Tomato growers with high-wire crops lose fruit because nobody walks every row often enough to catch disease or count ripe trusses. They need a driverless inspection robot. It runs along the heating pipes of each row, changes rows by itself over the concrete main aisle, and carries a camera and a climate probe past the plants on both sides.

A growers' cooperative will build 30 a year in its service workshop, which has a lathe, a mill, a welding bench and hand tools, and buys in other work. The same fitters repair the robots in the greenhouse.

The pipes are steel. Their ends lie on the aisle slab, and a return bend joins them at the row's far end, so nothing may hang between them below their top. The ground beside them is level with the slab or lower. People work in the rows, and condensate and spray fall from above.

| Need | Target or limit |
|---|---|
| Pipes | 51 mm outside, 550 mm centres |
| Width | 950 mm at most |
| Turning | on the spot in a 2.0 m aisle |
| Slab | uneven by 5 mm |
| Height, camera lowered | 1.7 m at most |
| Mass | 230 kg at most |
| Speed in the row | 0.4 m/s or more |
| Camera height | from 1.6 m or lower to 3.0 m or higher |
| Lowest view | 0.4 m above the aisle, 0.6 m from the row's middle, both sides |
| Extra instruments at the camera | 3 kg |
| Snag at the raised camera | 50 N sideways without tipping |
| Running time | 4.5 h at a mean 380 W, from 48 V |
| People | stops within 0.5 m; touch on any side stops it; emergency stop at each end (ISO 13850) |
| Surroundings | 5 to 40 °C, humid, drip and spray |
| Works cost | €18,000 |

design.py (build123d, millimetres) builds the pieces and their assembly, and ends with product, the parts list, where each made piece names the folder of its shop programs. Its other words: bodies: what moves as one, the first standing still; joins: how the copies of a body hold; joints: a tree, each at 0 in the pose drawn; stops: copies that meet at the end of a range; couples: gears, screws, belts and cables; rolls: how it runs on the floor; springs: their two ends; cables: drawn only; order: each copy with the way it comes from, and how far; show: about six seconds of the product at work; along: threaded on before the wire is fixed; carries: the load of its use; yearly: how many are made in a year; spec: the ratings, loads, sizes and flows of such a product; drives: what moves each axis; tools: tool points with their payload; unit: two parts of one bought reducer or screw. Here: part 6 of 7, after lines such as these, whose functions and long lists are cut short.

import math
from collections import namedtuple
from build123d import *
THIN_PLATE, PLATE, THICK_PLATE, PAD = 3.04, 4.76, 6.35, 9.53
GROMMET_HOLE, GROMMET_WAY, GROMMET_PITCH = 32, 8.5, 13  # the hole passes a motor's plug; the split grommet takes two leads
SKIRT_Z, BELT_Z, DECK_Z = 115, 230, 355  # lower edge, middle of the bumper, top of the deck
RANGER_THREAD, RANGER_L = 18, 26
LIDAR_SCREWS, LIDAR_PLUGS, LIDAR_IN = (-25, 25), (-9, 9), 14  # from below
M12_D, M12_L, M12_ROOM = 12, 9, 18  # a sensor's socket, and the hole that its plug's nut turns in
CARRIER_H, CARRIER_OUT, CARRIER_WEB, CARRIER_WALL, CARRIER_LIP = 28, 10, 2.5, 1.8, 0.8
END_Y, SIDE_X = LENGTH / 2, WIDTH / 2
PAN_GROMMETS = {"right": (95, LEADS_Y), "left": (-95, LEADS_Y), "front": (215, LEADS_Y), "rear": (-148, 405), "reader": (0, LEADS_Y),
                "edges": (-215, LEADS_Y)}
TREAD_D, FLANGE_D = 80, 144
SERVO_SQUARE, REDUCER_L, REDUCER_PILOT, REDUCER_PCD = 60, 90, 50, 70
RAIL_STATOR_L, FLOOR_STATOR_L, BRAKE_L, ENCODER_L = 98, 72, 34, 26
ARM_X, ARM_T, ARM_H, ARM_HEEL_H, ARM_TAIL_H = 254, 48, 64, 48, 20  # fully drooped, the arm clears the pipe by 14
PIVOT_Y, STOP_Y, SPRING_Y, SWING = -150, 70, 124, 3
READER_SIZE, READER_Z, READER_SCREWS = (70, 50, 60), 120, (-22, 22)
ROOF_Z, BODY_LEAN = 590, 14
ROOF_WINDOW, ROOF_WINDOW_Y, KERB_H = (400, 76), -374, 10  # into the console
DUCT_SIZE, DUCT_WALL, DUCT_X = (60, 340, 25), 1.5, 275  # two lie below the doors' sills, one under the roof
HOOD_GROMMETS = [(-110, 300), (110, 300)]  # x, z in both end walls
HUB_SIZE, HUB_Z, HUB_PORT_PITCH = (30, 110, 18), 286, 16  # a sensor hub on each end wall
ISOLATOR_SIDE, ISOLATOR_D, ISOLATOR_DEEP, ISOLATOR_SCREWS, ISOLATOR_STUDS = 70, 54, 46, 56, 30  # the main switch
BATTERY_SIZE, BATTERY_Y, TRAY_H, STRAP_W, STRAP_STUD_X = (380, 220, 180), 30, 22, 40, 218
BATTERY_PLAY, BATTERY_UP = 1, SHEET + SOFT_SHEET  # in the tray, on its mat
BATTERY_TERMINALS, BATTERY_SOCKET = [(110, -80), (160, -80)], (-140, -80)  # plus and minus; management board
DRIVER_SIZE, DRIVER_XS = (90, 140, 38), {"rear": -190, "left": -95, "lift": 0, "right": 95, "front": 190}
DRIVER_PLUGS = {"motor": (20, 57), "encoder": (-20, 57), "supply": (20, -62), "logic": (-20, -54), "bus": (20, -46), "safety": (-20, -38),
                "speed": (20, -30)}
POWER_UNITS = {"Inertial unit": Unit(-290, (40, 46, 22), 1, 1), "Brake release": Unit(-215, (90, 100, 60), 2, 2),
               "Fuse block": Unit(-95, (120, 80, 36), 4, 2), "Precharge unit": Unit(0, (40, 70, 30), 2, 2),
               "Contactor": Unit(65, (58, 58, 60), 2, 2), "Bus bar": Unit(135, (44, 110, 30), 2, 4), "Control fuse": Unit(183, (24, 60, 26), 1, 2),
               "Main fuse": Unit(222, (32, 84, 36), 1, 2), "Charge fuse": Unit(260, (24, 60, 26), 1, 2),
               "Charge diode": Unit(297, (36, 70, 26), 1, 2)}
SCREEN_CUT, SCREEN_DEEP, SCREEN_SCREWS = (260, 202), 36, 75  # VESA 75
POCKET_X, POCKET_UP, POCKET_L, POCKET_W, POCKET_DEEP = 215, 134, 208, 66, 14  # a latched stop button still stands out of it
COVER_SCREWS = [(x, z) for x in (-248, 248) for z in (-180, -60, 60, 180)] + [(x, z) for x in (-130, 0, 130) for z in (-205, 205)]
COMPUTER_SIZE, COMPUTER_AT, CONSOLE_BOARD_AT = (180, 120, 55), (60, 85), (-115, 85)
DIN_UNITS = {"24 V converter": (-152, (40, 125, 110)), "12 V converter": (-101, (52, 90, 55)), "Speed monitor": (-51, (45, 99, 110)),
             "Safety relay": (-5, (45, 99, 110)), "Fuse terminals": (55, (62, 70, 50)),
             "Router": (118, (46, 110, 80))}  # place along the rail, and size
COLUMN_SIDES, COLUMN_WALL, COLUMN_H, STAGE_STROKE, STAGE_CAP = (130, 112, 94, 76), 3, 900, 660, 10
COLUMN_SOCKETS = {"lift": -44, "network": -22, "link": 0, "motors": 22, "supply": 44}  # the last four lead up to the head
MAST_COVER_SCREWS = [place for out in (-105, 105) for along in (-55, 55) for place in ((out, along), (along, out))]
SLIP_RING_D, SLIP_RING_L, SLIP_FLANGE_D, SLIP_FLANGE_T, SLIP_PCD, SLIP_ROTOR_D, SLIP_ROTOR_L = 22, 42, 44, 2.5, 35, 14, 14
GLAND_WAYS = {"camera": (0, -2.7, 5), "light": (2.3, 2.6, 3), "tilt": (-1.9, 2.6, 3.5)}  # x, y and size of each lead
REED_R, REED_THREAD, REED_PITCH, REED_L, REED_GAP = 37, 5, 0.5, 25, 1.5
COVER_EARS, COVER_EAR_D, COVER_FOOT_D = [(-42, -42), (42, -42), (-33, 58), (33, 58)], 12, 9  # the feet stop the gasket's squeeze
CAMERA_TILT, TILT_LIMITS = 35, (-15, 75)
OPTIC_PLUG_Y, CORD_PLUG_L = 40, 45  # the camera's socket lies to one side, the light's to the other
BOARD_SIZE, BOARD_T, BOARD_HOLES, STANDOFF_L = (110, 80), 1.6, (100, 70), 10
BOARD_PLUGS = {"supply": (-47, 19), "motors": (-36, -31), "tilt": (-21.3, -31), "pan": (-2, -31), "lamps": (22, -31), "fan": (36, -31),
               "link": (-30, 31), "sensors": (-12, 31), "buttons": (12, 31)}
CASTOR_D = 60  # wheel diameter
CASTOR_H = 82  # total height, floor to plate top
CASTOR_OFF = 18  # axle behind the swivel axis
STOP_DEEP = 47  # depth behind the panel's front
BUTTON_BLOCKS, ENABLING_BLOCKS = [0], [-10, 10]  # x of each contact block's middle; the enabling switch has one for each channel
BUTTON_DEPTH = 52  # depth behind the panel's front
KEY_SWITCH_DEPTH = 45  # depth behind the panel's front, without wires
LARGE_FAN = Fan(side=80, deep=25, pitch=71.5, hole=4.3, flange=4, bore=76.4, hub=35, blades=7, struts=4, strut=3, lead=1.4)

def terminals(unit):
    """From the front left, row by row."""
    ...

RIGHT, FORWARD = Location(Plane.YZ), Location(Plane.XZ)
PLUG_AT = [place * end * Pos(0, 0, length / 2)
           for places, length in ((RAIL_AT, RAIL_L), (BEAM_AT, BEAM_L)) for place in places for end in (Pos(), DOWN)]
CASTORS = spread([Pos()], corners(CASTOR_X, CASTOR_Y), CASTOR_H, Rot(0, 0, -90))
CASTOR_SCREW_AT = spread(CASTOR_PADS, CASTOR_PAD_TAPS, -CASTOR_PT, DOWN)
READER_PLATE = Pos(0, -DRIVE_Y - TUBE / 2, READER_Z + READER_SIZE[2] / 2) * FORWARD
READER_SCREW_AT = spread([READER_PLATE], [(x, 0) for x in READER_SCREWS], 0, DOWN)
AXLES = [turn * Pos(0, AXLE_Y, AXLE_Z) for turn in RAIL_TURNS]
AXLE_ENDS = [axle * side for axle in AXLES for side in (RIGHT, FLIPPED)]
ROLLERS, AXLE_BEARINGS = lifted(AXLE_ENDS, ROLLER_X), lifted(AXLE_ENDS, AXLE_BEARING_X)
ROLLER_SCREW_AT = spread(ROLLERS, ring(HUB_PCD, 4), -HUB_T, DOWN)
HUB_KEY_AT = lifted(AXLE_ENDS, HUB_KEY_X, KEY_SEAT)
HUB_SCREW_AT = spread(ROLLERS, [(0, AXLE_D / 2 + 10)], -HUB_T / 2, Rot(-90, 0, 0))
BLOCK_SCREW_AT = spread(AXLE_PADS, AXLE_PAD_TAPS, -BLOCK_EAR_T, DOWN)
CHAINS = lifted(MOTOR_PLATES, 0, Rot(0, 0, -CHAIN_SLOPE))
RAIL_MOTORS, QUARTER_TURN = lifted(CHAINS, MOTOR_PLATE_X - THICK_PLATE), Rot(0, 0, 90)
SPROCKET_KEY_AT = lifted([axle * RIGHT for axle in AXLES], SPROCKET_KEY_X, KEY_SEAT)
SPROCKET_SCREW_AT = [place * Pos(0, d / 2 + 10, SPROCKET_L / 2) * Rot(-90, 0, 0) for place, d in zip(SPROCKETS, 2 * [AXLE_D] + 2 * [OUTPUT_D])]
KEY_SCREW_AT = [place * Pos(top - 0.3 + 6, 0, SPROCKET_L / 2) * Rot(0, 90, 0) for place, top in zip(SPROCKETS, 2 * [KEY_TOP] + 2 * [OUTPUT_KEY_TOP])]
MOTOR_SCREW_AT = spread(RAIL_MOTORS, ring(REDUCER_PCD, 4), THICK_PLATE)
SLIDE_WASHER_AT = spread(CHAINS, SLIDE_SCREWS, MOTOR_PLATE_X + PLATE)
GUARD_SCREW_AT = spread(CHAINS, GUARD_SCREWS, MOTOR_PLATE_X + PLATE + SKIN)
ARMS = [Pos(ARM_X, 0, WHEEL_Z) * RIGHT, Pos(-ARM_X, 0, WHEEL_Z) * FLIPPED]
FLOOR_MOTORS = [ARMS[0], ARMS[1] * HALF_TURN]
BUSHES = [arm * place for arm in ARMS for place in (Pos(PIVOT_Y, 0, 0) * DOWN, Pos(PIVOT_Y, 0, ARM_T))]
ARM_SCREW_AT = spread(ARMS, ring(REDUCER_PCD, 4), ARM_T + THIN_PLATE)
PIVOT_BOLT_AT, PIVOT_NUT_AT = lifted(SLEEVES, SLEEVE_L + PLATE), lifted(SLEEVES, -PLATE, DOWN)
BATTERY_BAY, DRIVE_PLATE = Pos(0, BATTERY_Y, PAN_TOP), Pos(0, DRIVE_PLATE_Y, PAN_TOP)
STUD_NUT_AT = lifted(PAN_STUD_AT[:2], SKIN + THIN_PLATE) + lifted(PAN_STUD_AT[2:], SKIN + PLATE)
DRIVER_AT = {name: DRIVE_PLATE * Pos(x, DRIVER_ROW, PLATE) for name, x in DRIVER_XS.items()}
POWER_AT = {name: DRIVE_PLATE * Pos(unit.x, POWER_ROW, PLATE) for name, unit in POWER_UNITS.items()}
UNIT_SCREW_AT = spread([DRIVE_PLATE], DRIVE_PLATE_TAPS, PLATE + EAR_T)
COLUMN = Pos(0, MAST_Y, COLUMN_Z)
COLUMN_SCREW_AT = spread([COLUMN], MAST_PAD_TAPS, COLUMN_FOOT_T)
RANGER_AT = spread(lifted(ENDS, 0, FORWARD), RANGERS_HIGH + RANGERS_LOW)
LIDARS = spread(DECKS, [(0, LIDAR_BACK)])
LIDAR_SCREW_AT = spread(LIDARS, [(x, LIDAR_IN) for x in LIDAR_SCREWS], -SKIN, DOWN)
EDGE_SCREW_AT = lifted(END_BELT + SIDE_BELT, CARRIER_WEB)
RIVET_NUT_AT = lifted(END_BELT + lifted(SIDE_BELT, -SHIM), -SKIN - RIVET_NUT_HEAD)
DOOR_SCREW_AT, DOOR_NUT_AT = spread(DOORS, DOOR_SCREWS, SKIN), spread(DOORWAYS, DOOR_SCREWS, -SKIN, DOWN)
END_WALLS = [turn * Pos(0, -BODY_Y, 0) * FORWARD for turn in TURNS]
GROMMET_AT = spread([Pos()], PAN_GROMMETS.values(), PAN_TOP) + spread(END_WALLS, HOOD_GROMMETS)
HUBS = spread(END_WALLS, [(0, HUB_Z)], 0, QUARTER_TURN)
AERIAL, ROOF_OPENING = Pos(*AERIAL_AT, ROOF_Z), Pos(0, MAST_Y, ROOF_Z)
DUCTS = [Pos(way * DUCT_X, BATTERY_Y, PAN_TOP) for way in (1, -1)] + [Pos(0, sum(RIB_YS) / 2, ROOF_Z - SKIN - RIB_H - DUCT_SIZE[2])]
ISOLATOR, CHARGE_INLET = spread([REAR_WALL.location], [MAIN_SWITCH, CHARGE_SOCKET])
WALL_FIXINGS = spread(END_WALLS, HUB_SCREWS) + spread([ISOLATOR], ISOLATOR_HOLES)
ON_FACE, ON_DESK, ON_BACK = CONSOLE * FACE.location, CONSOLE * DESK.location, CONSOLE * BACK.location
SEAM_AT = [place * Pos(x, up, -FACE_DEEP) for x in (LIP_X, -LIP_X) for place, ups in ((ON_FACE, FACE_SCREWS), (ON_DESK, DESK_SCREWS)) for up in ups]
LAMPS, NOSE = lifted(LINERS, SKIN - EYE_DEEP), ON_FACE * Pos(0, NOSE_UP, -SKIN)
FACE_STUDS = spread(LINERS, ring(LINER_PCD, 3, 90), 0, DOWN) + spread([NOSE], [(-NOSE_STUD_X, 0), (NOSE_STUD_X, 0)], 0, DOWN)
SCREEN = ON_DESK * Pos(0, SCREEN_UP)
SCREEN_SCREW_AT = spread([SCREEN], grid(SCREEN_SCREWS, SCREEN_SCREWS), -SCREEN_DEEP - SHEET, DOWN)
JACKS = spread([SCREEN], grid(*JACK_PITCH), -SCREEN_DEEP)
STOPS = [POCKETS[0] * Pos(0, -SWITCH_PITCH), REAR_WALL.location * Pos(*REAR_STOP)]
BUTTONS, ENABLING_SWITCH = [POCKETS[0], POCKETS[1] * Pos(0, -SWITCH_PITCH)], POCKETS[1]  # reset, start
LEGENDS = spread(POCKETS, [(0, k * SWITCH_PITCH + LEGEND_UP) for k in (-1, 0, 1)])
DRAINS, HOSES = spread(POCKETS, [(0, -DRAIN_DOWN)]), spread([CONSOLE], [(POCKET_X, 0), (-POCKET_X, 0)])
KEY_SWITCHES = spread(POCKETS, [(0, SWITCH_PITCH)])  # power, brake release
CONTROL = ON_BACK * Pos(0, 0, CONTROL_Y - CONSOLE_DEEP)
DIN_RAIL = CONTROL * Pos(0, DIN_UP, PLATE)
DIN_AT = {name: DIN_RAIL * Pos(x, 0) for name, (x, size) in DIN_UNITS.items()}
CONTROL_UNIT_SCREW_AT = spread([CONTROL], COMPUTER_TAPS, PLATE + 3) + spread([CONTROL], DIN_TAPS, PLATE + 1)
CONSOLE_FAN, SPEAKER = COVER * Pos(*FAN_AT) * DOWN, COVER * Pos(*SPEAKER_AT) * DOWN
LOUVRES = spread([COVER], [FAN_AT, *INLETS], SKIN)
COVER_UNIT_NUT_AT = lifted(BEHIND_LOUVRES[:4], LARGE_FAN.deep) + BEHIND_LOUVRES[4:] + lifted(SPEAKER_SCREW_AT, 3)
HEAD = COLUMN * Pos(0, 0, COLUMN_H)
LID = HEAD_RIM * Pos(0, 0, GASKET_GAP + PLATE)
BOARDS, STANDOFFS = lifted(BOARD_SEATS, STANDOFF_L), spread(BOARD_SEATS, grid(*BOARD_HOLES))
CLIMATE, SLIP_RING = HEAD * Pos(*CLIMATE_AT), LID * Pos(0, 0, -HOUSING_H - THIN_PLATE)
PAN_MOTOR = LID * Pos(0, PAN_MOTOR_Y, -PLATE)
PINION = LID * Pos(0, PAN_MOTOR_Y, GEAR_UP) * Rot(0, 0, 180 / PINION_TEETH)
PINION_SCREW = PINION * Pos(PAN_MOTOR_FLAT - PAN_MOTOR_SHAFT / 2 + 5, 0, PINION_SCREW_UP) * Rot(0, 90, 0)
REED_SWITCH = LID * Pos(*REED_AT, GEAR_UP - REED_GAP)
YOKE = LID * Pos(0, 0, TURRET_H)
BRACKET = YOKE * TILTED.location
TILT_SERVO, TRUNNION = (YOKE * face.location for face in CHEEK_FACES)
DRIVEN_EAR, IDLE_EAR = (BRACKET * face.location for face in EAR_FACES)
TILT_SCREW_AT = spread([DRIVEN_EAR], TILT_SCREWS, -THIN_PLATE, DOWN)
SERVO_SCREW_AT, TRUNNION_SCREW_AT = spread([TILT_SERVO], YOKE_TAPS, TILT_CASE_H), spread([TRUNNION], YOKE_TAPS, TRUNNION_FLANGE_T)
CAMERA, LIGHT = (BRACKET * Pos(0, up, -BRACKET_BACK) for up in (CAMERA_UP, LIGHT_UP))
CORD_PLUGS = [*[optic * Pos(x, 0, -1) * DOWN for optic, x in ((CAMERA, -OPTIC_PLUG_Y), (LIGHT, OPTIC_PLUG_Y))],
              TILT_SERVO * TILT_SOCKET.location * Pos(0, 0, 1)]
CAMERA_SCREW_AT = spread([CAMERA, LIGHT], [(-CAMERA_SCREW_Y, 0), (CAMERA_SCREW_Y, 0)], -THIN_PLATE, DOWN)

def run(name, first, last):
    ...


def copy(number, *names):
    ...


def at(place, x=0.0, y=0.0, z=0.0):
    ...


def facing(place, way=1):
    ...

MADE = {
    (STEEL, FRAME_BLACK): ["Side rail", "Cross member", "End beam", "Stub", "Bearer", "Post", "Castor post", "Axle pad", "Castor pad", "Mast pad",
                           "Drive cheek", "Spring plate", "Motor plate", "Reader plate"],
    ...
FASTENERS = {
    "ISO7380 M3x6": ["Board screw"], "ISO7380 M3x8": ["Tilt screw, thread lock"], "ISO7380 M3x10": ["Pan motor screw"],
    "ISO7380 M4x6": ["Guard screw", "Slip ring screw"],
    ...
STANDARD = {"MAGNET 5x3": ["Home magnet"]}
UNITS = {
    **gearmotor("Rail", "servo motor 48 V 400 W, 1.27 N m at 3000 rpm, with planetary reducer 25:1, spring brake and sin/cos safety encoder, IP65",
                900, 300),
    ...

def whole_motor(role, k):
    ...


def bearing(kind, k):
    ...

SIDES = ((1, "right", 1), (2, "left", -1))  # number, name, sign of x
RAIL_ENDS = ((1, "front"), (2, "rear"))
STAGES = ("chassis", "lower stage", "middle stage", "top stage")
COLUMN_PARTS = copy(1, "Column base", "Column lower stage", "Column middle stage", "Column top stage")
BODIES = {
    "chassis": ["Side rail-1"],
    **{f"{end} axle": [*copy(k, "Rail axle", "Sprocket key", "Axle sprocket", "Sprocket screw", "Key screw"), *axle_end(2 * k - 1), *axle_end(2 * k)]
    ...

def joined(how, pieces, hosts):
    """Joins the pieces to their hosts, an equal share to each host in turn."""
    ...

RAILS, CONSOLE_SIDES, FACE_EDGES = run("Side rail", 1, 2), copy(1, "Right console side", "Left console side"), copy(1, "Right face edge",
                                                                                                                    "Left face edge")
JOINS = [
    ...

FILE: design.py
    *joined("glue", copy(1, "Touchscreen foil", "Touchscreen gasket", "Touchscreen panel seal"), ["Touchscreen-1"]),
    ["Touchscreen glass-1", "Touchscreen gasket-1", "glue"], ["Main switch seal-1", "Main switch-1", "glue"],
    ["Light bar window-1", "Light bar-1", "glue"],
]
X, Y, Z = [1, 0, 0], [0, 1, 0], [0, 0, 1]


def hinge(name, on, point, axis, moves=None, **more):
    return {"name": name, "type": "hinge", "on": on, "moves": moves or name, "at": point, "axis": axis, **more}


LIFTS = ("lift", "second lift", "third lift")
JOINTS = [
    *[hinge(f"{end} {part}", "chassis", at(places[k - 1]), X)
      for k, end in RAIL_ENDS for part, places in (("axle", AXLES), ("output", RAIL_MOTORS), ("rotor", RAIL_MOTORS))],
    *[joint for (k, side, way), arm in zip(SIDES, ARMS) for joint in (
        hinge(f"{side} arm", "chassis", at(arm, PIVOT_Y, 0, ARM_T / 2), X, range=[-SWING, SWING]),  # it droops when the rollers ride on the pipes
        hinge(f"{side} wheel", f"{side} arm", at(arm, 0, 0, ARM_T), X), hinge(f"{side} rotor", f"{side} arm", at(arm, 0, 0, -REDUCER_L), X))],
    *[joint for k, castor in enumerate(CASTORS, 1) for joint in (
        hinge(f"castor fork {k}", "chassis", at(castor), Z),
        hinge(f"castor wheel {k}", f"castor fork {k}", at(castor, -CASTOR_OFF, 0, CASTOR_D / 2 - CASTOR_H), X))],
    *[{"name": name, "type": "slide", "on": on, "moves": moves, "at": at(HEAD), "axis": Z, "range": [0, STAGE_STROKE], "holds_by": COLUMN_PARTS[k:k + 2]}
      for k, (name, on, moves) in enumerate(zip(LIFTS, STAGES, STAGES[1:]))],
    hinge("pan", "top stage", at(LID), Z, "turret"), hinge("pinion", "top stage", at(PINION), Z),
    hinge("tilt", "turret", at(BRACKET), Y, "camera", range=[limit - CAMERA_TILT for limit in TILT_LIMITS]),
]
UP, BELOW, AHEAD, ASTERN, STARBOARD, PORT = Z, [0, 0, -1], [0, -1, 0], Y, X, [-1, 0, 0]


def put(copies, way=None, travel=None, **more):
    return {"put": [copies] if isinstance(copies, str) else copies, **({"from": way, "travel": travel} if way else {}), **more}


def fit(name, places, travel=30, first=1, last=None, way=1):
    """Steps that put these copies in, each along its own axis."""
    steps = {}
    for k in range(first, (last or len(places)) + 1):
        steps.setdefault(tuple(facing(places[k - 1], way)), []).append(f"{name}-{k}")
    return [put(copies, list(axis), travel) for axis, copies in steps.items()]


def built(name, steps, way, travel):
    return [{"group": name, "steps": steps}, put("@" + name, way, travel)]


def set_screw_steps(k):
    return [*fit("Sprocket screw", SPROCKET_SCREW_AT, 20, k, k), *fit("Key screw", KEY_SCREW_AT, 20, k, k)]


def axle_steps(number):
    steps = [put(f"Rail axle-{number}"), *fit("Axle journal", AXLE_BEARINGS, 50, 2 * number - 1, 2 * number),
             *fit("Sprocket key", SPROCKET_KEY_AT, 20, number, number), put(f"Axle sprocket-{number}", facing(CHAINS[number - 1]), 320),
             *set_screw_steps(number)]
    for k in (2 * number - 1, 2 * number):
        out, inward = facing(AXLE_ENDS[k - 1]), facing(AXLE_ENDS[k - 1], -1)
        roller = [put(f"Roller-{k}"), put(f"Roller hub-{k}", inward, 60), *fit("Roller screw", ROLLER_SCREW_AT, 40, 4 * k - 3, 4 * k)]
        block = [put(f"Bearing block-{k}"), put(bearing("Axle", k), inward, 40)]  # the press then bears on the inner ring, through the lip
        steps += [*fit("Hub key", HUB_KEY_AT, 20, k, k), *built(f"roller {k}", roller, out, 190), put(f"Spacer-{k}", out, 50),
                  *built(f"block {k}", block, out, 50), *fit("Hub screw", HUB_SCREW_AT, 40, k, k)]
    return steps


def rail_drive_steps(k, end):
    """The slide's screws stay loose until the chain is on, closed with its link and drawn taut."""
    out = facing(CHAINS[k - 1])
    motor = [put(whole_motor("Rail", k)), put(f"Motor slide-{k}", out, 50), *fit("Motor screw", MOTOR_SCREW_AT, 30, 4 * k - 3, 4 * k),
             put(f"Motor sprocket-{k}", out, 50), *set_screw_steps(k + 2)]
    return [*built(f"{end} axle", axle_steps(k), BELOW, 150), *fit("Block screw", BLOCK_SCREW_AT, 40, 4 * k - 3, 4 * k),
            {"group": f"{end} gearmotor", "steps": motor}, put(f"@{end} gearmotor", path=[facing(CHAINS[k - 1], -45), [0, 0, -150]]),
            *fit("Slide washer", SLIDE_WASHER_AT, 30, 2 * k - 1, 2 * k), *fit("Slide screw", SLIDE_WASHER_AT, 30, 2 * k - 1, 2 * k),
            put(f"Chain-{k}", in_place="wound"), put(f"Chain guard-{k}", facing(CHAINS[k - 1] * Rot(90, 0, 0)), 130),
            *fit("Guard screw", GUARD_SCREW_AT, 30, 2 * k - 1, 2 * k)]


def floor_drive_steps(k, side):
    out, inward = facing(ARMS[k - 1]), facing(ARMS[k - 1], -1)
    shaft = [put(f"Wheel shaft-{k}"), put(bearing("Wheel", k), out, 110)]
    arm = [put(f"Swing arm-{k}"), *fit("Pivot bush", BUSHES, 30, 2 * k - 1, 2 * k), put(f"Support ring-{k}", out, 50),
           *built(f"{side} shaft", shaft, out, 60), put(f"Bearing cap-{k}", out, 80), put(whole_motor("Floor", k), inward, 50),
           *fit("Arm screw", ARM_SCREW_AT, 80, 4 * k - 3, 4 * k), put(run("Sleeve", 2 * k - 1, 2 * k), out, 70), put(f"Spring seat-{k}", UP, 40),
           put(f"Spring seat screw-{k}", UP, 40), put(f"Wheel spring-{k}", UP, 40)]
    return [*built(f"{side} floor drive", arm, BELOW, 220), *fit("Pivot bolt", PIVOT_BOLT_AT, 100, 2 * k - 1, 2 * k),
            *fit("Pivot nut", PIVOT_NUT_AT, 30, 2 * k - 1, 2 * k), put(f"Spacer-{k + 4}", out, 80), put(f"Wheel key-{k}", ASTERN, 20),
            put(copy(k, "Wheel centre", "Tyre"), out, 90), put(f"Wheel cap-{k}", out, 40), put(f"Wheel screw-{k}", out, 50)]


def switch_steps(name, k, place, front, behind=("nut", "contacts")):
    return [put(copy(k, name, f"{name} {front}"), facing(place), 60), *[put(f"{name} {part}-{k}", facing(place, -1), 30) for part in behind]]


def ranger_steps(first):
    return [*fit("Range sensor", RANGER_AT, 40, first, first + 1), *fit("Range sensor nut", RANGER_AT, 40, first, first + 1, -1)]


def cap_steps(k, *deck):
    return [put(f"Upper tier-{k}"), *deck, *ranger_steps(4 * k - 3), put(copy(k, "Lidar", "Lidar window") + run("Lidar cap", 2 * k - 1, 2 * k), UP, 30),
            *fit("Lidar screw", LIDAR_SCREW_AT, 30, 2 * k - 1, 2 * k)]


BEHIND_FACE, BEHIND_DESK = facing(ON_FACE, -1), facing(ON_DESK, -1)
FRAME_STEPS = [
    put("Side rail-1"),
    put(run("Cross member", 1, 6), PORT, 50),
    put("Side rail-2", PORT, 50),
    put(run("Stub", 1, 4) + run("Bearer", 1, 2), UP, 60),
    put("End beam-1", AHEAD, 50),
    put("End beam-2", ASTERN, 50),
    put(run("Post", 1, 4) + run("Castor post", 1, 4), BELOW, 50),
    put(run("Axle pad", 1, 4) + run("Castor pad", 1, 4), BELOW, 30),
    put(run("Drive cheek", 1, 4) + run("Motor plate", 1, 2), BELOW, 160),
    put(run("Spring plate", 1, 2), UP, 60),
    put("Reader plate-1", BELOW, 120),
    put("Mast pad-1", UP, 30),
    *built("floor pan", [put("Floor pan-1"), put(run("Pan stud", 1, 6), BELOW, 30)], UP, 30),
    put("Battery tray-1", UP, 30),
]
GEAR_STEPS = [
    *fit("Tube plug", PLUG_AT, 20),
    *fit("Rivet nut", RIVET_NUT_AT, 20),
    put("Code reader-1", BELOW, 100),
    *fit("Reader screw", READER_SCREW_AT),
    *[step for k, end in RAIL_ENDS for step in rail_drive_steps(k, end)],
    put(run("Spring seat", 3, 4), BELOW, 140),
    put(run("Spring seat screw", 3, 4), BELOW, 140),
    *[step for k, side, way in SIDES for step in floor_drive_steps(k, side)],
    *[put(copy(k, "Castor plate", "Castor fork", "Castor wheel"), BELOW, 130) for k in range(1, 5)],
    *fit("Castor screw", CASTOR_SCREW_AT, 90),
]
POWER_STEPS = [
    put(run("Grommet", 1, len(PAN_GROMMETS)), UP, 20),
    put([*run("Cable duct", 1, 2), "Battery mat-1"], UP, 30),
    *built("drive plate", [put("Drive plate-1"), put([*run("Servo driver", 1, 4), *copy(1, "Lift driver", *POWER_UNITS)], UP, 30),
                           *fit("Drive unit screw", UNIT_SCREW_AT), put("Bus bar cover-1", UP, 30)], UP, 40),
    put("Battery-1", UP, 40),
    *built("strap", [put("Battery strap-1"), put(run("Battery pad", 1, 2), ASTERN, 50)], UP, 200),
    *fit("Stud nut", STUD_NUT_AT),
    put(COLUMN_PARTS, UP, 220),
    *fit("Column screw", COLUMN_SCREW_AT, 40),
]

BODY_STEPS = [
    put("Hood-1"),
    put("Body side-1", STARBOARD, 30),
    put("Body side-2", PORT, 30),
    put(run("Roof rib", 1, 2), BELOW, 40),
    *fit("Door nut", DOOR_NUT_AT),
    put(run("Mast cover nut", 1, len(MAST_COVER_SCREWS)), BELOW, 30),
    *fit("Wall nut", WALL_FIXINGS, way=-1),
    put("Cable duct-3", BELOW, 40),
    put("Window kerb-1", UP, 20),
    *fit("Grommet", GROMMET_AT, 20, len(PAN_GROMMETS) + 1),
    put("Aerial-1", UP, 30),
    put("Aerial nut-1", BELOW, 30),
    put(copy(1, "Main switch", "Main switch seal", "Charge socket"), facing(STOPS[1]), 80),
    put("Panel nut-1", facing(CHARGE_INLET, -1), 60),
    *fit("Sensor hub", HUBS),
    *fit("Wall screw", WALL_FIXINGS),
    *switch_steps("Stop button", 2, STOPS[1], "head"),
]
FACE_STEPS = [
    put("Face panel-1"),
    *built("right face edge", [put(FACE_EDGES[0]), *fit("Seam nut", SEAM_AT, 10, 1, 5)], STARBOARD, 40),
    *built("left face edge", [put(FACE_EDGES[1]), *fit("Seam nut", SEAM_AT, 10, 6, 10)], PORT, 40),
    put(run("Pocket wall", 1, 2), BEHIND_DESK, 40),
    put(run("Pocket floor", 1, 2), BEHIND_DESK, 30),
    *fit("Face stud", FACE_STUDS),
    put([*run("Eye liner", 1, 2), "Nose display-1", "Smile tape-1"], BEHIND_FACE, 40),
    put("Smile-1", BEHIND_FACE, 40),
    *fit("Face nut", FACE_STUDS),
    *[put(copy(k, "Eye lamp", "Eye dome"), facing(ON_FACE), 50) for k in (1, 2)],
    put(run("Lamp nut", 1, 2), BEHIND_FACE, 30),
    put(copy(1, "Touchscreen", "Touchscreen foil", "Touchscreen glass", "Touchscreen gasket", "Touchscreen panel seal"), facing(ON_DESK), 60),
    *built("screen clamp", [put("Screen clamp-1"), *fit("Clamp nut", JACKS)], BEHIND_DESK, 60),
    *fit("Screen screw", SCREEN_SCREW_AT),
    *[step for k in range(1, 5)
      for step in built(f"jack {k}", [put(f"Jack screw-{k}"), put(f"Jack lock nut-{k}", facing(ON_DESK), 50)], BEHIND_DESK, 60)],
    *fit("Legend plate", LEGENDS, 40),
    *fit("Drain fitting", DRAINS, 60),
    *fit("Drain nut", DRAINS, way=-1),
    *switch_steps("Stop button", 1, STOPS[0], "head"),
    *[step for k, place in enumerate(KEY_SWITCHES, 1) for step in switch_steps("Key switch", k, place, "lock")],
    *[step for k, place in enumerate(BUTTONS, 1) for step in switch_steps("Push button", k, place, "cap")],
    *switch_steps("Enabling switch", 1, ENABLING_SWITCH, "cap"),
]
CONSOLE_STEPS = [
    put("Console back-1"),
    put(run("Cover nut", 1, len(COVER_SCREWS)), AHEAD, 30),
    *built("right console side", [put(CONSOLE_SIDES[0]), put(run("Foot nut", 1, 2), UP, 30), put(run("Roof nut", 1, 2), UP, 30)], STARBOARD, 40),
    put(run("Console bar", 1, 2), PORT, 40),
    *built("left console side", [put(CONSOLE_SIDES[1]), put(run("Foot nut", 3, 4), UP, 30), put(run("Roof nut", 3, 4), UP, 30)], PORT, 40),
    put("Brow seal-1", UP, 30),
    *built("face", FACE_STEPS, facing(ON_FACE), 150),
    *fit("Seam screw", SEAM_AT, way=-1),
]
CONTROL_STEPS = [
    put("Control plate-1"),
    put(run("Standoff", 1, 4), AHEAD, 20),
    put(copy(1, "Computer", "Mounting rail", "Node board"), ASTERN, 30),
    *fit("Control unit screw", CONTROL_UNIT_SCREW_AT),
    *fit("Board screw", STANDOFFS, 20, 1, 4),
    put(copy(1, *DIN_UNITS), ASTERN, 30),
]
COVER_STEPS = [
    put("Back cover-1"),
    put(copy(1, "Console fan", "Console fan rotor", "Console fan leads"), AHEAD, 30),
    put(copy(1, "Speaker", "Cover gasket"), AHEAD, 30),
    *fit("Louvre", LOUVRES),
    put(run("Console fan screw", 1, 4) + run("Louvre screw", 1, 8) + run("Speaker screw", 1, 4), ASTERN, 50),
    *fit("Cover unit nut", COVER_UNIT_NUT_AT),
]
HEAD_STEPS = [
    put("Head box-1"),
    put("Head side-1", STARBOARD, 30),
    put("Head side-2", PORT, 30),
    put(run("Standoff", 5, 8), BELOW, 20),
    put("Climate sensor-1", BELOW, 40),
    put("Climate sensor nut-1", UP, 140),
]
LID_STEPS = [
    put("Head lid-1"),
    *built("pan housing", [put("Pan housing-1"), put(bearing("Pan", 1), BELOW, 30), put("Pan spacer-1", UP, 30),
                           put(bearing("Pan", 2), UP, 30)], BELOW, 30),
    put(copy(1, "Pan gearbox", "Pan motor", "Pan motor shaft"), BELOW, 40),
    put(run("Pan motor screw", 1, 4), UP, 30),
    put("Pan pinion-1", UP, 30),
    put("Pinion screw-1", facing(PINION_SCREW), 20),
    put("Home switch-1", BELOW, 30),
    put("Home switch nut-1", BELOW, 30),
    *built("pan gear", [put("Pan gear-1"), put("Home magnet-1", BELOW, 30)], UP, 50),
    put("Circlip-1", BELOW, 20),
    put("Cable bush-1", BELOW, 30),
    put("Slip ring plate-1", BELOW, 120),
    put(run("Housing screw", 1, 3), BELOW, 40),
    put(copy(1, "Slip ring", "Slip ring rotor"), BELOW, 120),
    put(run("Slip ring screw", 1, 3), BELOW, 60),
    put("Gear gasket-1", UP, 50),
    put("Gear cover-1", UP, 50),
    put(run("Gear cover screw", 1, len(COVER_EARS)), UP, 30),
    put("V-ring seal-1", UP, 30),
    put("Camera yoke-1", UP, 30),
    put("Cable gland-1", UP, 30),
    put(run("Bracket screw, thread lock", 1, 4), UP, 30),
    *built("camera bracket", [put("Camera bracket-1"), put("Tilt bush-1", facing(IDLE_EAR), 20)], UP, 90),
    put(copy(1, "Tilt servo", "Tilt servo output"), facing(TILT_SERVO), 30),
    *fit("Servo screw, thread lock", SERVO_SCREW_AT, 50),
    *fit("Tilt screw, thread lock", TILT_SCREW_AT),  # the driver passes through the bush
    put("Trunnion-1", facing(TRUNNION), 30),
    *fit("Trunnion screw, thread lock", TRUNNION_SCREW_AT),
    put(copy(1, "Camera", "Camera window"), facing(CAMERA), 80),
    put(copy(1, "Light bar", "Light bar window"), facing(LIGHT), 80),
    *fit("Camera screw, thread lock", CAMERA_SCREW_AT),
    *fit("Cord plug", CORD_PLUGS),
]
# Body, console and front cap are screwed together and wired on the bench, from below.
UPPER_WORKS_STEPS = [
    *BODY_STEPS,
    *built("console", CONSOLE_STEPS, UP, 300),
    put(run("Roof screw", 1, 4), BELOW, 30),
    *built("front cap", cap_steps(1, put("Front deck-1", UP, 20)), AHEAD, 300),
    put(run("Foot screw", 1, 4), BELOW, 30),
    put(run("Hose grommet", 1, 2), UP, 20),
    *[put(f"{name}-{k}", in_place=how) for k in (1, 2) for name, how in (("Drain hose", "threaded"), ("Hose clip", "opened"))],
]
BELT_STEPS = [
    *built("rear cap", cap_steps(2, put("Rear deck-1", UP, 20), put(run("Deck rib", 1, 2), BELOW, 140)), ASTERN, 300),
    *[put(f"Belt shim-{k}", path=[[0, 0, -40], [40 * way, 0, 0]]) for k, side, way in SIDES],
    *built("front skirt", [put("Lower skirt-1"), *ranger_steps(3)], AHEAD, 280),
    *built("rear skirt", [put("Lower skirt-2"), *ranger_steps(7)], ASTERN, 280),
    put("Edge carrier-1", AHEAD, 780),
    put("Edge carrier-2", ASTERN, 780),
    put(run("Wheel guard", 1, 2), BELOW, 260),
    *fit("Edge screw", EDGE_SCREW_AT),
    put("Safety edge-1", AHEAD, 780),
    put("Safety edge-2", ASTERN, 780),
]
ORDER = [
    *FRAME_STEPS,
    *GEAR_STEPS,
    *POWER_STEPS,
    *built("upper works", UPPER_WORKS_STEPS, UP, 960),
    *built("mast cover", [put("Mast cover-1"), put("Mast collar-1", BELOW, 20)], UP, 620),
    put(run("Mast cover screw", 1, len(MAST_COVER_SCREWS)), UP, 30),
    *BELT_STEPS,
    *built("control plate", CONTROL_STEPS, ASTERN, 160),
    put(run("Control plate screw", 1, 4), ASTERN, 30),
    *built("back cover", COVER_STEPS, ASTERN, 60),
    put(run("Cover screw", 1, len(COVER_SCREWS)), ASTERN, 30),
    *built("head", HEAD_STEPS, UP, 90),
    put(run("Head screw", 1, 4), UP, 140),
    put("Node board-2", UP, 140),
    *fit("Board screw", STANDOFFS, 140, 5),
    put("Lid gasket-1", UP, 20),
    put(run("Lid spacer", 1, 4), UP, 20),
    *built("lid", LID_STEPS, UP, 140),
    put(run("Lid screw", 1, 4), BELOW, 20),
    *built("right door", [put("Service door-1"), put("Door gasket-1", PORT, 20)], STARBOARD, 30),
    *built("left door", [put("Service door-2"), put("Door gasket-2", STARBOARD, 20)], PORT, 30),
    *fit("Door screw", DOOR_SCREW_AT),
]


# ---- Wiring. A route runs from terminal to terminal through its corners; a body's name in it hands the rest to that body.
RED, BLACK, ORANGE, SIGNAL, NETWORK, SAFETY = "red rubber", "black rubber", "orange rubber", "grey rubber", "green rubber", "yellow rubber"


def cable(d, finish, *route):
    body, bodies, points = "chassis", [], []
    for stop in route:
        if isinstance(stop, str):
            body = stop
        else:
            bodies.append(body)
            points.append(Vector(stop))
    ways = [(b - a).normalized() for a, b in zip(points, points[1:])]
    through = [(bodies[0], points[0], ways[0])]
    for body, corner, before, after in zip(bodies[1:], points[1:], ways, ways[1:]):
        run_in = 3.4 * d * math.tan(math.radians(before.get_angle(after) / 2))
        through += [(body, corner - before * run_in, before), (body, corner + after * run_in, after)] if run_in > 0.1 else [(body, corner, after)]
    through.append((bodies[-1], points[-1], ways[-1]))
    return {"d": d, "finish": finish, "through": [[body, [round(c, 2) for c in point], [round(c, 4) for c in way]] for body, point, way in through]}


def plug(place, x, y, z, out):
    """A terminal, and the first corner this far along the place's z."""
    return [at(place, x, y, z), at(place, x, y, z + out)]


def rise(point, z):
    """A terminal that faces up or down, and the first corner at this height."""
    return [point, (point[0], point[1], z)]


def stud(name, number, z):
    """A terminal of a unit on the drive plate."""
    unit = POWER_UNITS[name]
    return rise(at(POWER_AT[name], *terminals(unit)[number], unit.size[2] + 8), z)


def driver(name, port, z, x=0):
    across, along = DRIVER_PLUGS[port]
    return rise(at(DRIVER_AT[name], across + x, along, DRIVER_SIZE[2] + 10), z)


def terminal(unit, x, deep, z):
    """On a rail unit's upper or lower face."""
    above = z > at(DIN_RAIL)[2]
    return rise(at(DIN_AT[unit], x, DIN_UNITS[unit][1][1] * (above - 0.5), deep), z)


def downstairs(unit, x, deep, z):
    """From a rail unit, under the control plate and down through the roof's window."""
    start = terminal(unit, x, deep, ROOF_Z + KERB_H + 13)
    return [*start, *[(start[0][0], ROOF_WINDOW_Y - 16, level) for level in (start[1][2], z)]]


def ducted(number, lane, up=0):
    """Through a duct, from the front to the rear."""
    return [at(DUCTS[number], lane, way * (DUCT_SIZE[1] / 2 + 25), DUCT_SIZE[2] / 2 + up) for way in (-1, 1)]


def overhead(unit, x, deep, lane, up=0):
    """From a rail unit, through the duct under the roof, which keeps the battery's way to both doors free."""
    start = terminal(unit, x, deep, ROOF_Z + KERB_H + 5)
    return [*start, *[(start[0][0], ROOF_WINDOW_Y + 14, level) for level in (start[1][2], UNDER_ROOF + up)], *ducted(2, lane, up)]


def column_socket(name, x=0):
    return plug(COLUMN * FORWARD, COLUMN_SOCKETS[name] + x, 40, COLUMN_SIDES[0] / 2 + 16, 30)


def to_column(corners, name):
    """Down from the rear mouth of the roof's duct to one of the column's sockets."""
    pin, corner = column_socket(name)
    return [*corners[:-1], (corners[-1][0], corner[1], corners[-1][2]), corner, pin]


def through_pan(name, way, low, high):
    x, y = PAN_GROMMETS[name]
    return [(x + way * GROMMET_PITCH / 2, y, z) for z in (low, high)]


def through_hood(k, grommet, way):
    """Down inside the front or the rear wall, and out into its cap."""
    x, z = HOOD_GROMMETS[grommet]
    return [at(END_WALLS[k], x + way * GROMMET_PITCH / 2, *point) for point in ((z + 100, -24), (z, -24), (z, 60))]


def hub_port(k, number, out):
    return plug(HUBS[k], 0, (number - 2.5) * HUB_PORT_PITCH, HUB_SIZE[2] + M12_L, out)


def socket(number, out):
    return plug(CONTROL * Pos(*COMPUTER_AT, PLATE + 24) * Pos(0, 22 * (number - 3)) * Rot(0, 90, 0), 0, 0, COMPUTER_SIZE[0] / 2 - 8, out)


def board_plug(number, name, out, x=0):
    return plug(BOARDS[number], BOARD_PLUGS[name][0] + x, BOARD_PLUGS[name][1], BOARD_T + 7, out)


def in_head(*points):
    return [at(HEAD, *point) for point in points]


def to_driver(name, port, way, low):
    """Up through the floor pan, from this height."""
    level = 350 + 8 * way
    return [*through_pan(name, way, low, level), *driver(name, port, level)[::-1]]


def floor_drive_cables(k, side):
    def route(port, z, high, way, low):
        start = at(FLOOR_MOTORS[k - 1], 0, SERVO_SQUARE / 2 + high, z - REDUCER_L - FLOOR_STATOR_L)
        return f"{side} arm", *rise(start, low), "chassis", *to_driver(side, port, way, low)

    return [cable(8, ORANGE, *route("motor", 16, 14, 1, 190)), cable(6, SIGNAL, *route("encoder", -BRAKE_L - 12, 12, -1, 172))]


def rail_drive_cables(d, finish, port, half, z, way):
    """The front motor's lead runs under the pan, the rear one's through the left duct."""
    front, rear = ([at(motor, -half - out, SERVO_SQUARE / 2 + 6, z - REDUCER_L - RAIL_STATOR_L) for out in (0, 70 + 20 * way)] for motor in RAIL_MOTORS)
    duct, level = ducted(1, 14 + 6 * way), 350 + 8 * way
    return [cable(d, finish, *front, *to_driver("front", port, way, front[1][2])),
            cable(d, finish, rear[0], *through_pan("rear", way, 190, 300), *duct[::-1], (*duct[0][:2], level), *driver("rear", port, level)[::-1])]


def end_cables(k):
    """Each range sensor has its own lead to the hub."""
    def back(number):
        return plug(RANGER_AT[4 * k + number], 0, 0, -RANGER_L - M12_L, -34)

    return [*[cable(4, SIGNAL, *back(number), *hub_port(k, port, 60)[::-1]) for number, port in ((0, 4), (1, 3))],
            *[cable(4, SIGNAL, *back(number), (*back(number)[1][:2], 272), *hub_port(k, port, 50)[::-1]) for number, port in ((2, 5), (3, 2))]]


def to_lidar(k, number):
    return [*through_hood(k, 0, 2 * number - 1), *plug(LIDARS[k], LIDAR_PLUGS[number], LIDAR_IN, -M12_L, -46)[::-1]]


def switch_stud(way):
    return plug(ISOLATOR, way * ISOLATOR_STUDS / 2, 0, -ISOLATOR_DEEP - 18, -50)


def to_switch(place, back, x=0, y=14):
    return plug(place, x, y, -back, -20)[::-1]


def from_duct(lane, end):
    """Forwards through the right duct, and up to a terminal's first corner."""
    rear, front = ducted(0, lane)[::-1]
    return [rear, front, (front[0], front[1] - 95, end[1][2]), *end[::-1]]


UNDER_ROOF = ducted(2, 0)[0][2]
PACK = [at(BATTERY_BAY, x, y, BATTERY_UP + BATTERY_SIZE[2] + high) for (x, y), high in zip([*BATTERY_TERMINALS, BATTERY_SOCKET], (10, 10, 8))]
SCREEN_PLUGS = [plug(SCREEN, x, -80, 12 - SCREEN_DEEP, -44) for x in (-40, 0)]
TERMINALS, RELAY, MONITOR, BUS = "Fuse terminals", "Safety relay", "Speed monitor", "Bus bar"
SERVOS = [name for name in DRIVER_XS if name != "lift"]


def to_edge(way):
    """Down through the floor pan, and round the wheel guard to the tail of the front or the rear edge."""
    down = through_pan("edges", way, 195, 520)[::-1]
    return [*down, (down[1][0], way * 240, 195), *rise((-SIDE_X - 18, way * 240, BELT_Z - CARRIER_H / 2), 195)[::-1]]


def from_turret(name, finish, z, *route):
    """From the slip ring's rotor, through the spindle and the gland, to a corner at this height."""
    x, y, d = GLAND_WAYS[name]
    return cable(d, finish, "turret", at(SLIP_RING, x, y, SLIP_ROTOR_L), at(YOKE, x, y, z), *route)


def service_loop(name, finish, cord, y, top):
    """It leaves the gland backwards, and stands in a loop that is long enough for the whole tilt."""
    lead = from_turret(name, finish, 54, at(YOKE, -80, y, 54), at(YOKE, -80, y, top))
    lead["through"].append(["camera", at(cord, z=CORD_PLUG_L), facing(cord, -1)])
    return lead


# 48 V, 60 A, on 16 mm2: battery, main fuse, main switch, bus bar.
# Charging, 20 A, on 4 mm2: socket, diode, charge fuse, and on to the battery's side of the main switch. The diode keeps the socket's pins dead.
#   Socket and fuse are of 30 A, since the charge runs for hours.
# 48 V drives, 60 A at most, on 10 mm2: bus bar, contactor, fuse block; from there 20 A on 2 x 2.5 mm2 to each of the four servo drivers.
#   Each driver has an orange cable to its motor's phases and brake (rail motors 11 A, 25 A peak; floor motors 6 A, 12 A peak; brakes 0.3 A) and a
#   grey one to its encoder. The precharge unit bridges the contactor until the drivers' capacitors are full, and then closes it.
# 48 V controls, 20 A, on 2.5 mm2: bus bar, control fuse, fuse terminals, both converters. The right key switch turns the converters on and off.
# 24 V, 10 A: 24 V converter, fuse terminals. From there: safety relay with speed monitor (8 A on 1.5 mm2), router (which feeds both lidars, the
#   code reader and the camera through their network cables), touchscreen, both node boards (2 A each), the brake release's charger, and the
#   logic plugs of all five drivers (2 A). No stop cuts these, so every encoder counts on, and the place in the row, mast height and pan are kept.
# 12 V, 5 A: 12 V converter, computer. The computer feeds the inertial unit and the speaker, and leads RS-485 through the five drivers to the
#   battery's board, through the column to the head's node board, and to the console's node board.
# Emergency stop: both stop buttons, the charge socket's pilot, the contactor's mirror contact and the speed monitor are inputs of the safety relay.
#   Through the yellow lead it orders a quick stop of every driver. 0.6 s later it sets safe torque off, drops the contactor through the precharge
#   unit, and cuts the motor supplies of lift (3 A) and head (3 A). The right green button resets it; the lidars' fields needn't be clear for that.
# Protective stop: a safety edge or a stop field orders the same quick stop, and safe torque off 0.6 s later, so the brakes close at rest.
#   The contactor stays in. After 2 s with edges and fields clear the relay lets go by itself. Meanwhile the computer, which reads the relay over
#   the network, may back away from a broken field at creep speed, with both edges and the other field live.
#   The stop field reaches 0.5 m, against 0.36 m at worst to stop from full speed. With the slow field broken the robot creeps, which the edges bear.
# Creep is 0.1 m/s, or 1 J. The speed monitor reads the four drives' encoders through a lead from each driver, and makes an emergency stop
#   over 0.12 m/s, or on travel towards the end that has tripped.
# The enabling switch in the left pocket has a lead for each channel, and the relay compares them. In its middle position only, the relay passes over
#   the fields and a pressed edge, for monitored creep away from that edge, jogged from the touchscreen; the other edge stays live.
#   Let go or pressed through, it stops the robot.
# Brake release: the left key switch puts the unit's own battery on the drivers' release inputs, through a pair in the yellow lead; it drops the
#   stop circuit. The robot can then be pushed, with its main battery flat or off.
# Console's node board: start button, eye lamps, fan, and a bus through the nose display to both hubs and their eight range sensors.
# Head's node board, through the column's coiled cable: on the motor supply, pan motor (2 A) and tilt servo (0.8 A, on the bus, with its own
#   absolute encoder); on the steady supply, pan encoder, home switch, light bar and climate sensor.
#   Camera, light bar and tilt servo are fed through the slip ring, so the pan has no end, and finds its zero either way round.
# The red cables and the black ones that return them are single cores; all others have two cores or more.
CABLES = [
    cable(8, RED, *rise(PACK[0], 480), *stud("Main fuse", 1, 480)[::-1]),
    cable(8, BLACK, *rise(PACK[1], 495), *stud(BUS, 6, 495)[::-1]),
    cable(8, RED, *switch_stud(-1), *from_duct(-7, stud("Main fuse", 0, 430))),
    cable(8, RED, *switch_stud(1), *from_duct(-19, stud(BUS, 7, 410))),
    cable(4.2, RED, *plug(CHARGE_INLET, -5, -3, -32, -40), *from_duct(19, stud("Charge diode", 1, 340))),
    cable(4.2, BLACK, *plug(CHARGE_INLET, 5, -3, -32, -40), *from_duct(8, stud(BUS, 4, 455))),
    cable(4.2, RED, *stud("Charge diode", 0, 315), *stud("Charge fuse", 1, 315)[::-1]),
    cable(4.2, RED, *stud("Charge fuse", 0, 320), *stud("Main fuse", 0, 320)[::-1]),
    cable(6.5, RED, *stud(BUS, 3, 355), *stud("Contactor", 1, 355)[::-1]),
    cable(6.5, RED, *stud("Contactor", 0, 360), *stud("Fuse block", 3, 360)[::-1]),
    cable(6.5, BLACK, *stud(BUS, 0, 375), *stud("Fuse block", 2, 375)[::-1]),
    *[cable(3, RED, *stud("Contactor", k, 338 + 7 * k), *stud("Precharge unit", 1 - k, 338 + 7 * k)[::-1]) for k in (0, 1)],
    *[cable(8, BLACK, *stud("Fuse block", 4 + k, 340), *driver(name, "supply", 340)[::-1]) for k, name in enumerate(SERVOS)],
    *[wire for k, side, way in SIDES for wire in floor_drive_cables(k, side)],
    *rail_drive_cables(8, ORANGE, "motor", 10, 16, 1),
    *rail_drive_cables(6, SIGNAL, "encoder", 8, -BRAKE_L - 12, -1),
    *[cable(d, finish, *driver("lift", port, 385 + 5 * way), (ducted(1, lane)[0][0], -190, 385 + 5 * way), *ducted(1, lane),
            (*ducted(1, lane)[1][:2], 325 + 5 * way), *column_socket("lift", 4 * way)[::-1])
      for d, finish, port, lane, way in ((6, ORANGE, "motor", -8, 1), (5, SIGNAL, "encoder", -18, -1))],

    cable(6.5, RED, *stud(BUS, 5, 325), *stud("Control fuse", 0, 325)[::-1]),
    cable(3.6, RED, *downstairs(TERMINALS, 4, 30, 530), *stud("Control fuse", 1, 515)[::-1]),
    cable(3.6, BLACK, *downstairs(TERMINALS, 10, 30, 515), *stud(BUS, 2, 500)[::-1]),
    cable(4, BLACK, *downstairs(TERMINALS, 22, 30, 500), *stud("Brake release", 0, 450)[::-1]),
    cable(6, BLACK, *terminal(TERMINALS, -24, 18, 815), *terminal("24 V converter", -10, 18, 815)[::-1]),
    cable(6, BLACK, *terminal("24 V converter", 10, 26, 815), *terminal(TERMINALS, -16, 26, 815)[::-1]),
    cable(5, BLACK, *terminal(TERMINALS, -24, 34, 800), *terminal("12 V converter", 12, 34, 800)[::-1]),
    cable(5, BLACK, *terminal("12 V converter", -12, 41, 806), (-180, -279, 806), *socket(1, 38)[::-1]),
    *[cable(3, finish, *terminal(TERMINALS, x, 34, z), *terminal(RELAY, -x - 6, 50, z)[::-1]) for finish, x, z in ((RED, -12, 792), (BLACK, -6, 797))],
    cable(4, BLACK, *terminal(TERMINALS, 22, 26, 800), *terminal("Router", -10, 26, 800)[::-1]),
    cable(5, BLACK, *terminal(TERMINALS, 0, 34, 824), (162, -270, 824), *board_plug(0, "supply", 34)[::-1]),
    cable(4, BLACK, *downstairs(TERMINALS, 16, 30, 545), *driver("rear", "logic", 380, -8)[::-1]),
    cable(4, BLACK, *terminal(TERMINALS, 16, 18, 812), (-225, -302, 812), (-225, -360, 790), *SCREEN_PLUGS[0][::-1]),
    cable(5, NETWORK, *terminal("Router", 0, 66, 812), (-240, -254, 812), (-240, -360, 775), *SCREEN_PLUGS[1][::-1]),
    cable(5, NETWORK, *terminal("Router", 14, 56, 820), (-188, -264, 820), *socket(2, 46)[::-1]),
    cable(3, SIGNAL, *socket(5, 26), (-168, -296, 985), (145, -280, 985), *board_plug(0, "link", 24)[::-1]),
    cable(3, BLACK, *rise(at(CONTROL, -20, COMPUTER_AT[1] + COMPUTER_SIZE[1] / 2, 30), 972), (110, -250, 972), *plug(SPEAKER, 0, 0, 32, 28)[::-1]),
    cable(4, SIGNAL, *socket(3, 56), (-198, -296, 700), (-198, -360, 680), (-170, ROOF_WINDOW_Y, 640), (-170, ROOF_WINDOW_Y, 540),
          *driver("rear", "bus", 400, -8)[::-1]),
    *[cable(d, finish, *driver(one, port, z, 8), *driver(other, port, z, -8)[::-1]) for one, other in zip(DRIVER_XS, list(DRIVER_XS)[1:])
      for d, finish, port, z in ((4, BLACK, "logic", 322), (4, SIGNAL, "bus", 322), (5, SAFETY, "safety", 330))],
    cable(4, SIGNAL, *driver("front", "bus", 400, 8), (-60, -200, 470), *rise(PACK[2], 470)[::-1]),
    cable(4, SIGNAL, *socket(4, 64), (-206, -296, 690), (-206, -360, 670), (-180, ROOF_WINDOW_Y, 630), (-180, ROOF_WINDOW_Y, 550),
          *stud("Inertial unit", 0, 500)[::-1]),

    *[cable(5, SAFETY, *downstairs(MONITOR, 15 - 10 * k, 45, 440), *driver(name, "speed", 388)[::-1]) for k, name in enumerate(SERVOS)],
    cable(5, SAFETY, *terminal(MONITOR, -10, 100, 800), *terminal(RELAY, -12, 100, 800)[::-1]),
    cable(5, NETWORK, *terminal(RELAY, 16, 76, 806), *terminal("Router", -14, 76, 806)[::-1]),
    cable(4, SAFETY, *downstairs(RELAY, -6, 45, 440), *stud("Precharge unit", 2, 400)[::-1]),
    cable(4, SAFETY, *stud("Precharge unit", 3, 345), *stud("Contactor", 2, 345)[::-1]),
    cable(4, SAFETY, *downstairs(RELAY, -18, 45, 440), *stud("Contactor", 3, 400)[::-1]),
    cable(5, SAFETY, *downstairs(RELAY, 0, 45, 460), *stud("Brake release", 1, 420)[::-1]),
    cable(5, SAFETY, *stud("Brake release", 3, 360), *driver("rear", "safety", 360, -8)[::-1]),
    cable(5, BLACK, *downstairs(RELAY, -12, 45, 470), *driver("lift", "supply", 420)[::-1]),
    cable(4, SAFETY, *downstairs(RELAY, 12, 45, 535), *to_edge(-1)),
    cable(4, SAFETY, *downstairs(RELAY, 6, 45, 525), *to_edge(1)),
    cable(5, SAFETY, *downstairs(RELAY, 18, 45, 480), *to_lidar(0, 1)),
    cable(5, SAFETY, *overhead(RELAY, -5, 85, 12), (105, 210, UNDER_ROOF), (105, 380, 530), *to_lidar(1, 1)),
    cable(4, SAFETY, *overhead(RELAY, -11, 85, 18), (95, 195, UNDER_ROOF - 10), (95, 365, 510), *plug(STOPS[1], 0, 14, -STOP_DEEP, -30)[::-1]),
    cable(4, SAFETY, *overhead(RELAY, -17, 85, 24), (300, 200, UNDER_ROOF), *plug(CHARGE_INLET, 0, 5, -32, -60)[::-1]),
    *[cable(4, SAFETY, *terminal(RELAY, 0, deep, z), (way * POCKET_X + x, -320 + deep, z), *to_switch(place, back, x))
      for place, way, x, back, deep, z in ((STOPS[0], 1, 5, STOP_DEEP, 70, 818), (BUTTONS[0], 1, 0, BUTTON_DEPTH, 82, 832),
                                           (ENABLING_SWITCH, -1, ENABLING_BLOCKS[0], BUTTON_DEPTH, 100, 846),
                                           (ENABLING_SWITCH, -1, ENABLING_BLOCKS[1], BUTTON_DEPTH, 92, 846))],
    cable(4, SIGNAL, *terminal("24 V converter", 0, 94, 846), (POCKET_X, -226, 846), *to_switch(KEY_SWITCHES[0], KEY_SWITCH_DEPTH)),
    cable(4, SIGNAL, *terminal("24 V converter", 12, 46, 810), *terminal("12 V converter", -20, 26, 810)[::-1]),
    cable(5, SAFETY, *to_switch(KEY_SWITCHES[1], KEY_SWITCH_DEPTH)[::-1], (-250, -350, 860), (-250, -390, 700), (-190, -390, 640), (-190, -390, 480),
          *stud("Brake release", 2, 420)[::-1]),

    cable(4, SIGNAL, *board_plug(0, "buttons", 52), (-POCKET_X, -251, 880), *to_switch(BUTTONS[1], BUTTON_DEPTH, y=-14)),
    cable(2.5, BLACK, *board_plug(0, "fan", 64), (0, -230, 990), *rise(at(CONSOLE_FAN, 0, -LARGE_FAN.side / 2 - 12, 1.5), 990)[::-1]),
    cable(3, BLACK, *board_plug(0, "lamps", 22), (240, -282, 850), (240, -400, 760), *plug(LAMPS[0], 4, 0, -24, -24)[::-1]),
    cable(3, BLACK, *plug(LAMPS[0], -4, 0, -24, -16), *plug(LAMPS[1], 4, 0, -24, -16)[::-1]),
    cable(4, SIGNAL, *board_plug(0, "sensors", 18), (250, -286, 900), (250, -380, 700), *plug(NOSE, 15, 0, -24, -30)[::-1]),
    cable(4, SIGNAL, *plug(NOSE, -15, 0, -24, -30), (116, -390, 630), (116, -390, 480), *through_hood(0, 1, 1), *hub_port(0, 1, 40)[::-1]),
    cable(4, SIGNAL, *hub_port(0, 0, 30), *through_hood(0, 1, -1)[::-1], (100, -400, 480), (60, -300, UNDER_ROOF), *ducted(2, -18),
          (-115, 210, UNDER_ROOF), (-115, 380, 530), *through_hood(1, 1, -1), *hub_port(1, 0, 30)[::-1]),
    *end_cables(0), *end_cables(1),

    cable(5, NETWORK, *downstairs("Router", -2, 30, 480), *to_lidar(0, 0)),
    cable(5, NETWORK, *overhead("Router", -17, 60, 6), (118, 225, UNDER_ROOF), (118, 380, 530), *to_lidar(1, 0)),

    cable(5, NETWORK, *downstairs("Router", -9, 30, 500), *through_pan("reader", 1, 200, 440)[::-1], (75, -248, 200),
          *rise(at(READER_PLATE, 0, READER_SIZE[2] / 2, 39), 200)[::-1]),
    cable(3, BLACK, *overhead("Router", 14, 66, -24), *plug(AERIAL, 0, 0, -14, -26)[::-1]),
    cable(5, BLACK, *to_column(overhead(RELAY, 3, 85, 0), "motors")),
    cable(4, BLACK, *to_column(overhead(TERMINALS, -20, 30, 3, -6), "supply")),
    cable(4, SIGNAL, *to_column([*socket(3, 72), (-214, -296, 680), (-214, -360, 660), (-160, ROOF_WINDOW_Y, 625), (-160, ROOF_WINDOW_Y, UNDER_ROOF),
                                 *ducted(2, -6)], "link")),
    cable(5, NETWORK, *to_column(overhead("Router", 5, 60, -12), "network")),

    cable(5, BLACK, "top stage", *in_head((6, 3, 14), (6, 3, 45)), *board_plug(1, "motors", 26)[::-1]),
    cable(4, BLACK, "top stage", *in_head((-2, -7, 14), (-2, -7, 40)), *board_plug(1, "supply", 21)[::-1]),
    cable(4, SIGNAL, "top stage", *in_head((5, -5, 14), (5, -5, 36)), *board_plug(1, "link", 17)[::-1]),
    cable(4.5, BLACK, "top stage", *plug(PAN_MOTOR, 0, -7, -115, -16), *in_head((54, 43, 6), (54, -10, 60)), *board_plug(1, "pan", 41)[::-1]),
    cable(4, SIGNAL, "top stage", *plug(CLIMATE, 0, 0, 14 + M12_L, 27), *in_head((-48, 88, 50), (-48, -60, 50)), *board_plug(1, "sensors", 31)[::-1]),
    cable(2, SIGNAL, "top stage", *plug(REED_SWITCH, 0, 0, -REED_L, -30), *board_plug(1, "buttons", 45)[::-1]),
    cable(5, NETWORK, "top stage", at(HEAD, -4, 2, 14), at(SLIP_RING, -4, 2, -SLIP_RING_L)),
    cable(3, BLACK, "top stage", *board_plug(1, "lamps", 34), *plug(SLIP_RING, -2, -5, -SLIP_RING_L, -21)[::-1]),
    cable(3.5, BLACK, "top stage", *board_plug(1, "tilt", 36), *plug(SLIP_RING, 4, -2, -SLIP_RING_L, -19)[::-1]),
    service_loop("camera", NETWORK, CORD_PLUGS[0], -OPTIC_PLUG_Y, 100),
    service_loop("light", BLACK, CORD_PLUGS[1], OPTIC_PLUG_Y, 125),
    from_turret("tilt", BLACK, 42, at(YOKE, -62, 62, 42), *plug(CORD_PLUGS[2], 0, 0, CORD_PLUG_L, 24)[::-1]),
]
ROW_RUN = 700
ROLLER_TURN = -math.degrees(ROW_RUN / (TREAD_D / 2))

product = {
    "name": "Greenhouse pipe-rail inspection robot",
    "yearly": 30,
    "pieces": {
        **{name: {"folder": name.lower().replace(" ", "_"), "material": material, "finish": finish}
           for (material, finish), names in MADE.items() for name in names},
        **{name: {"bought": standard, "finish": "zinc steel"} for standard, names in FASTENERS.items() for name in names},
        **{name: {"bought": standard} for standard, names in STANDARD.items() for name in names},
        **UNITS,
    },
    "bodies": BODIES,
    "joins": JOINS,
    "joints": JOINTS,
    "stops": [*[{"joint": f"{side} arm", "at": end, "between": [f"Swing arm-{k}", f"Sleeve-{2 * k}"]}
                for k, side, way in SIDES for end in (-SWING, SWING)],
              *[{"joint": name, "at": end, "between": COLUMN_PARTS[k:k + 2]} for k, name in enumerate(LIFTS) for end in (0, STAGE_STROKE)]],
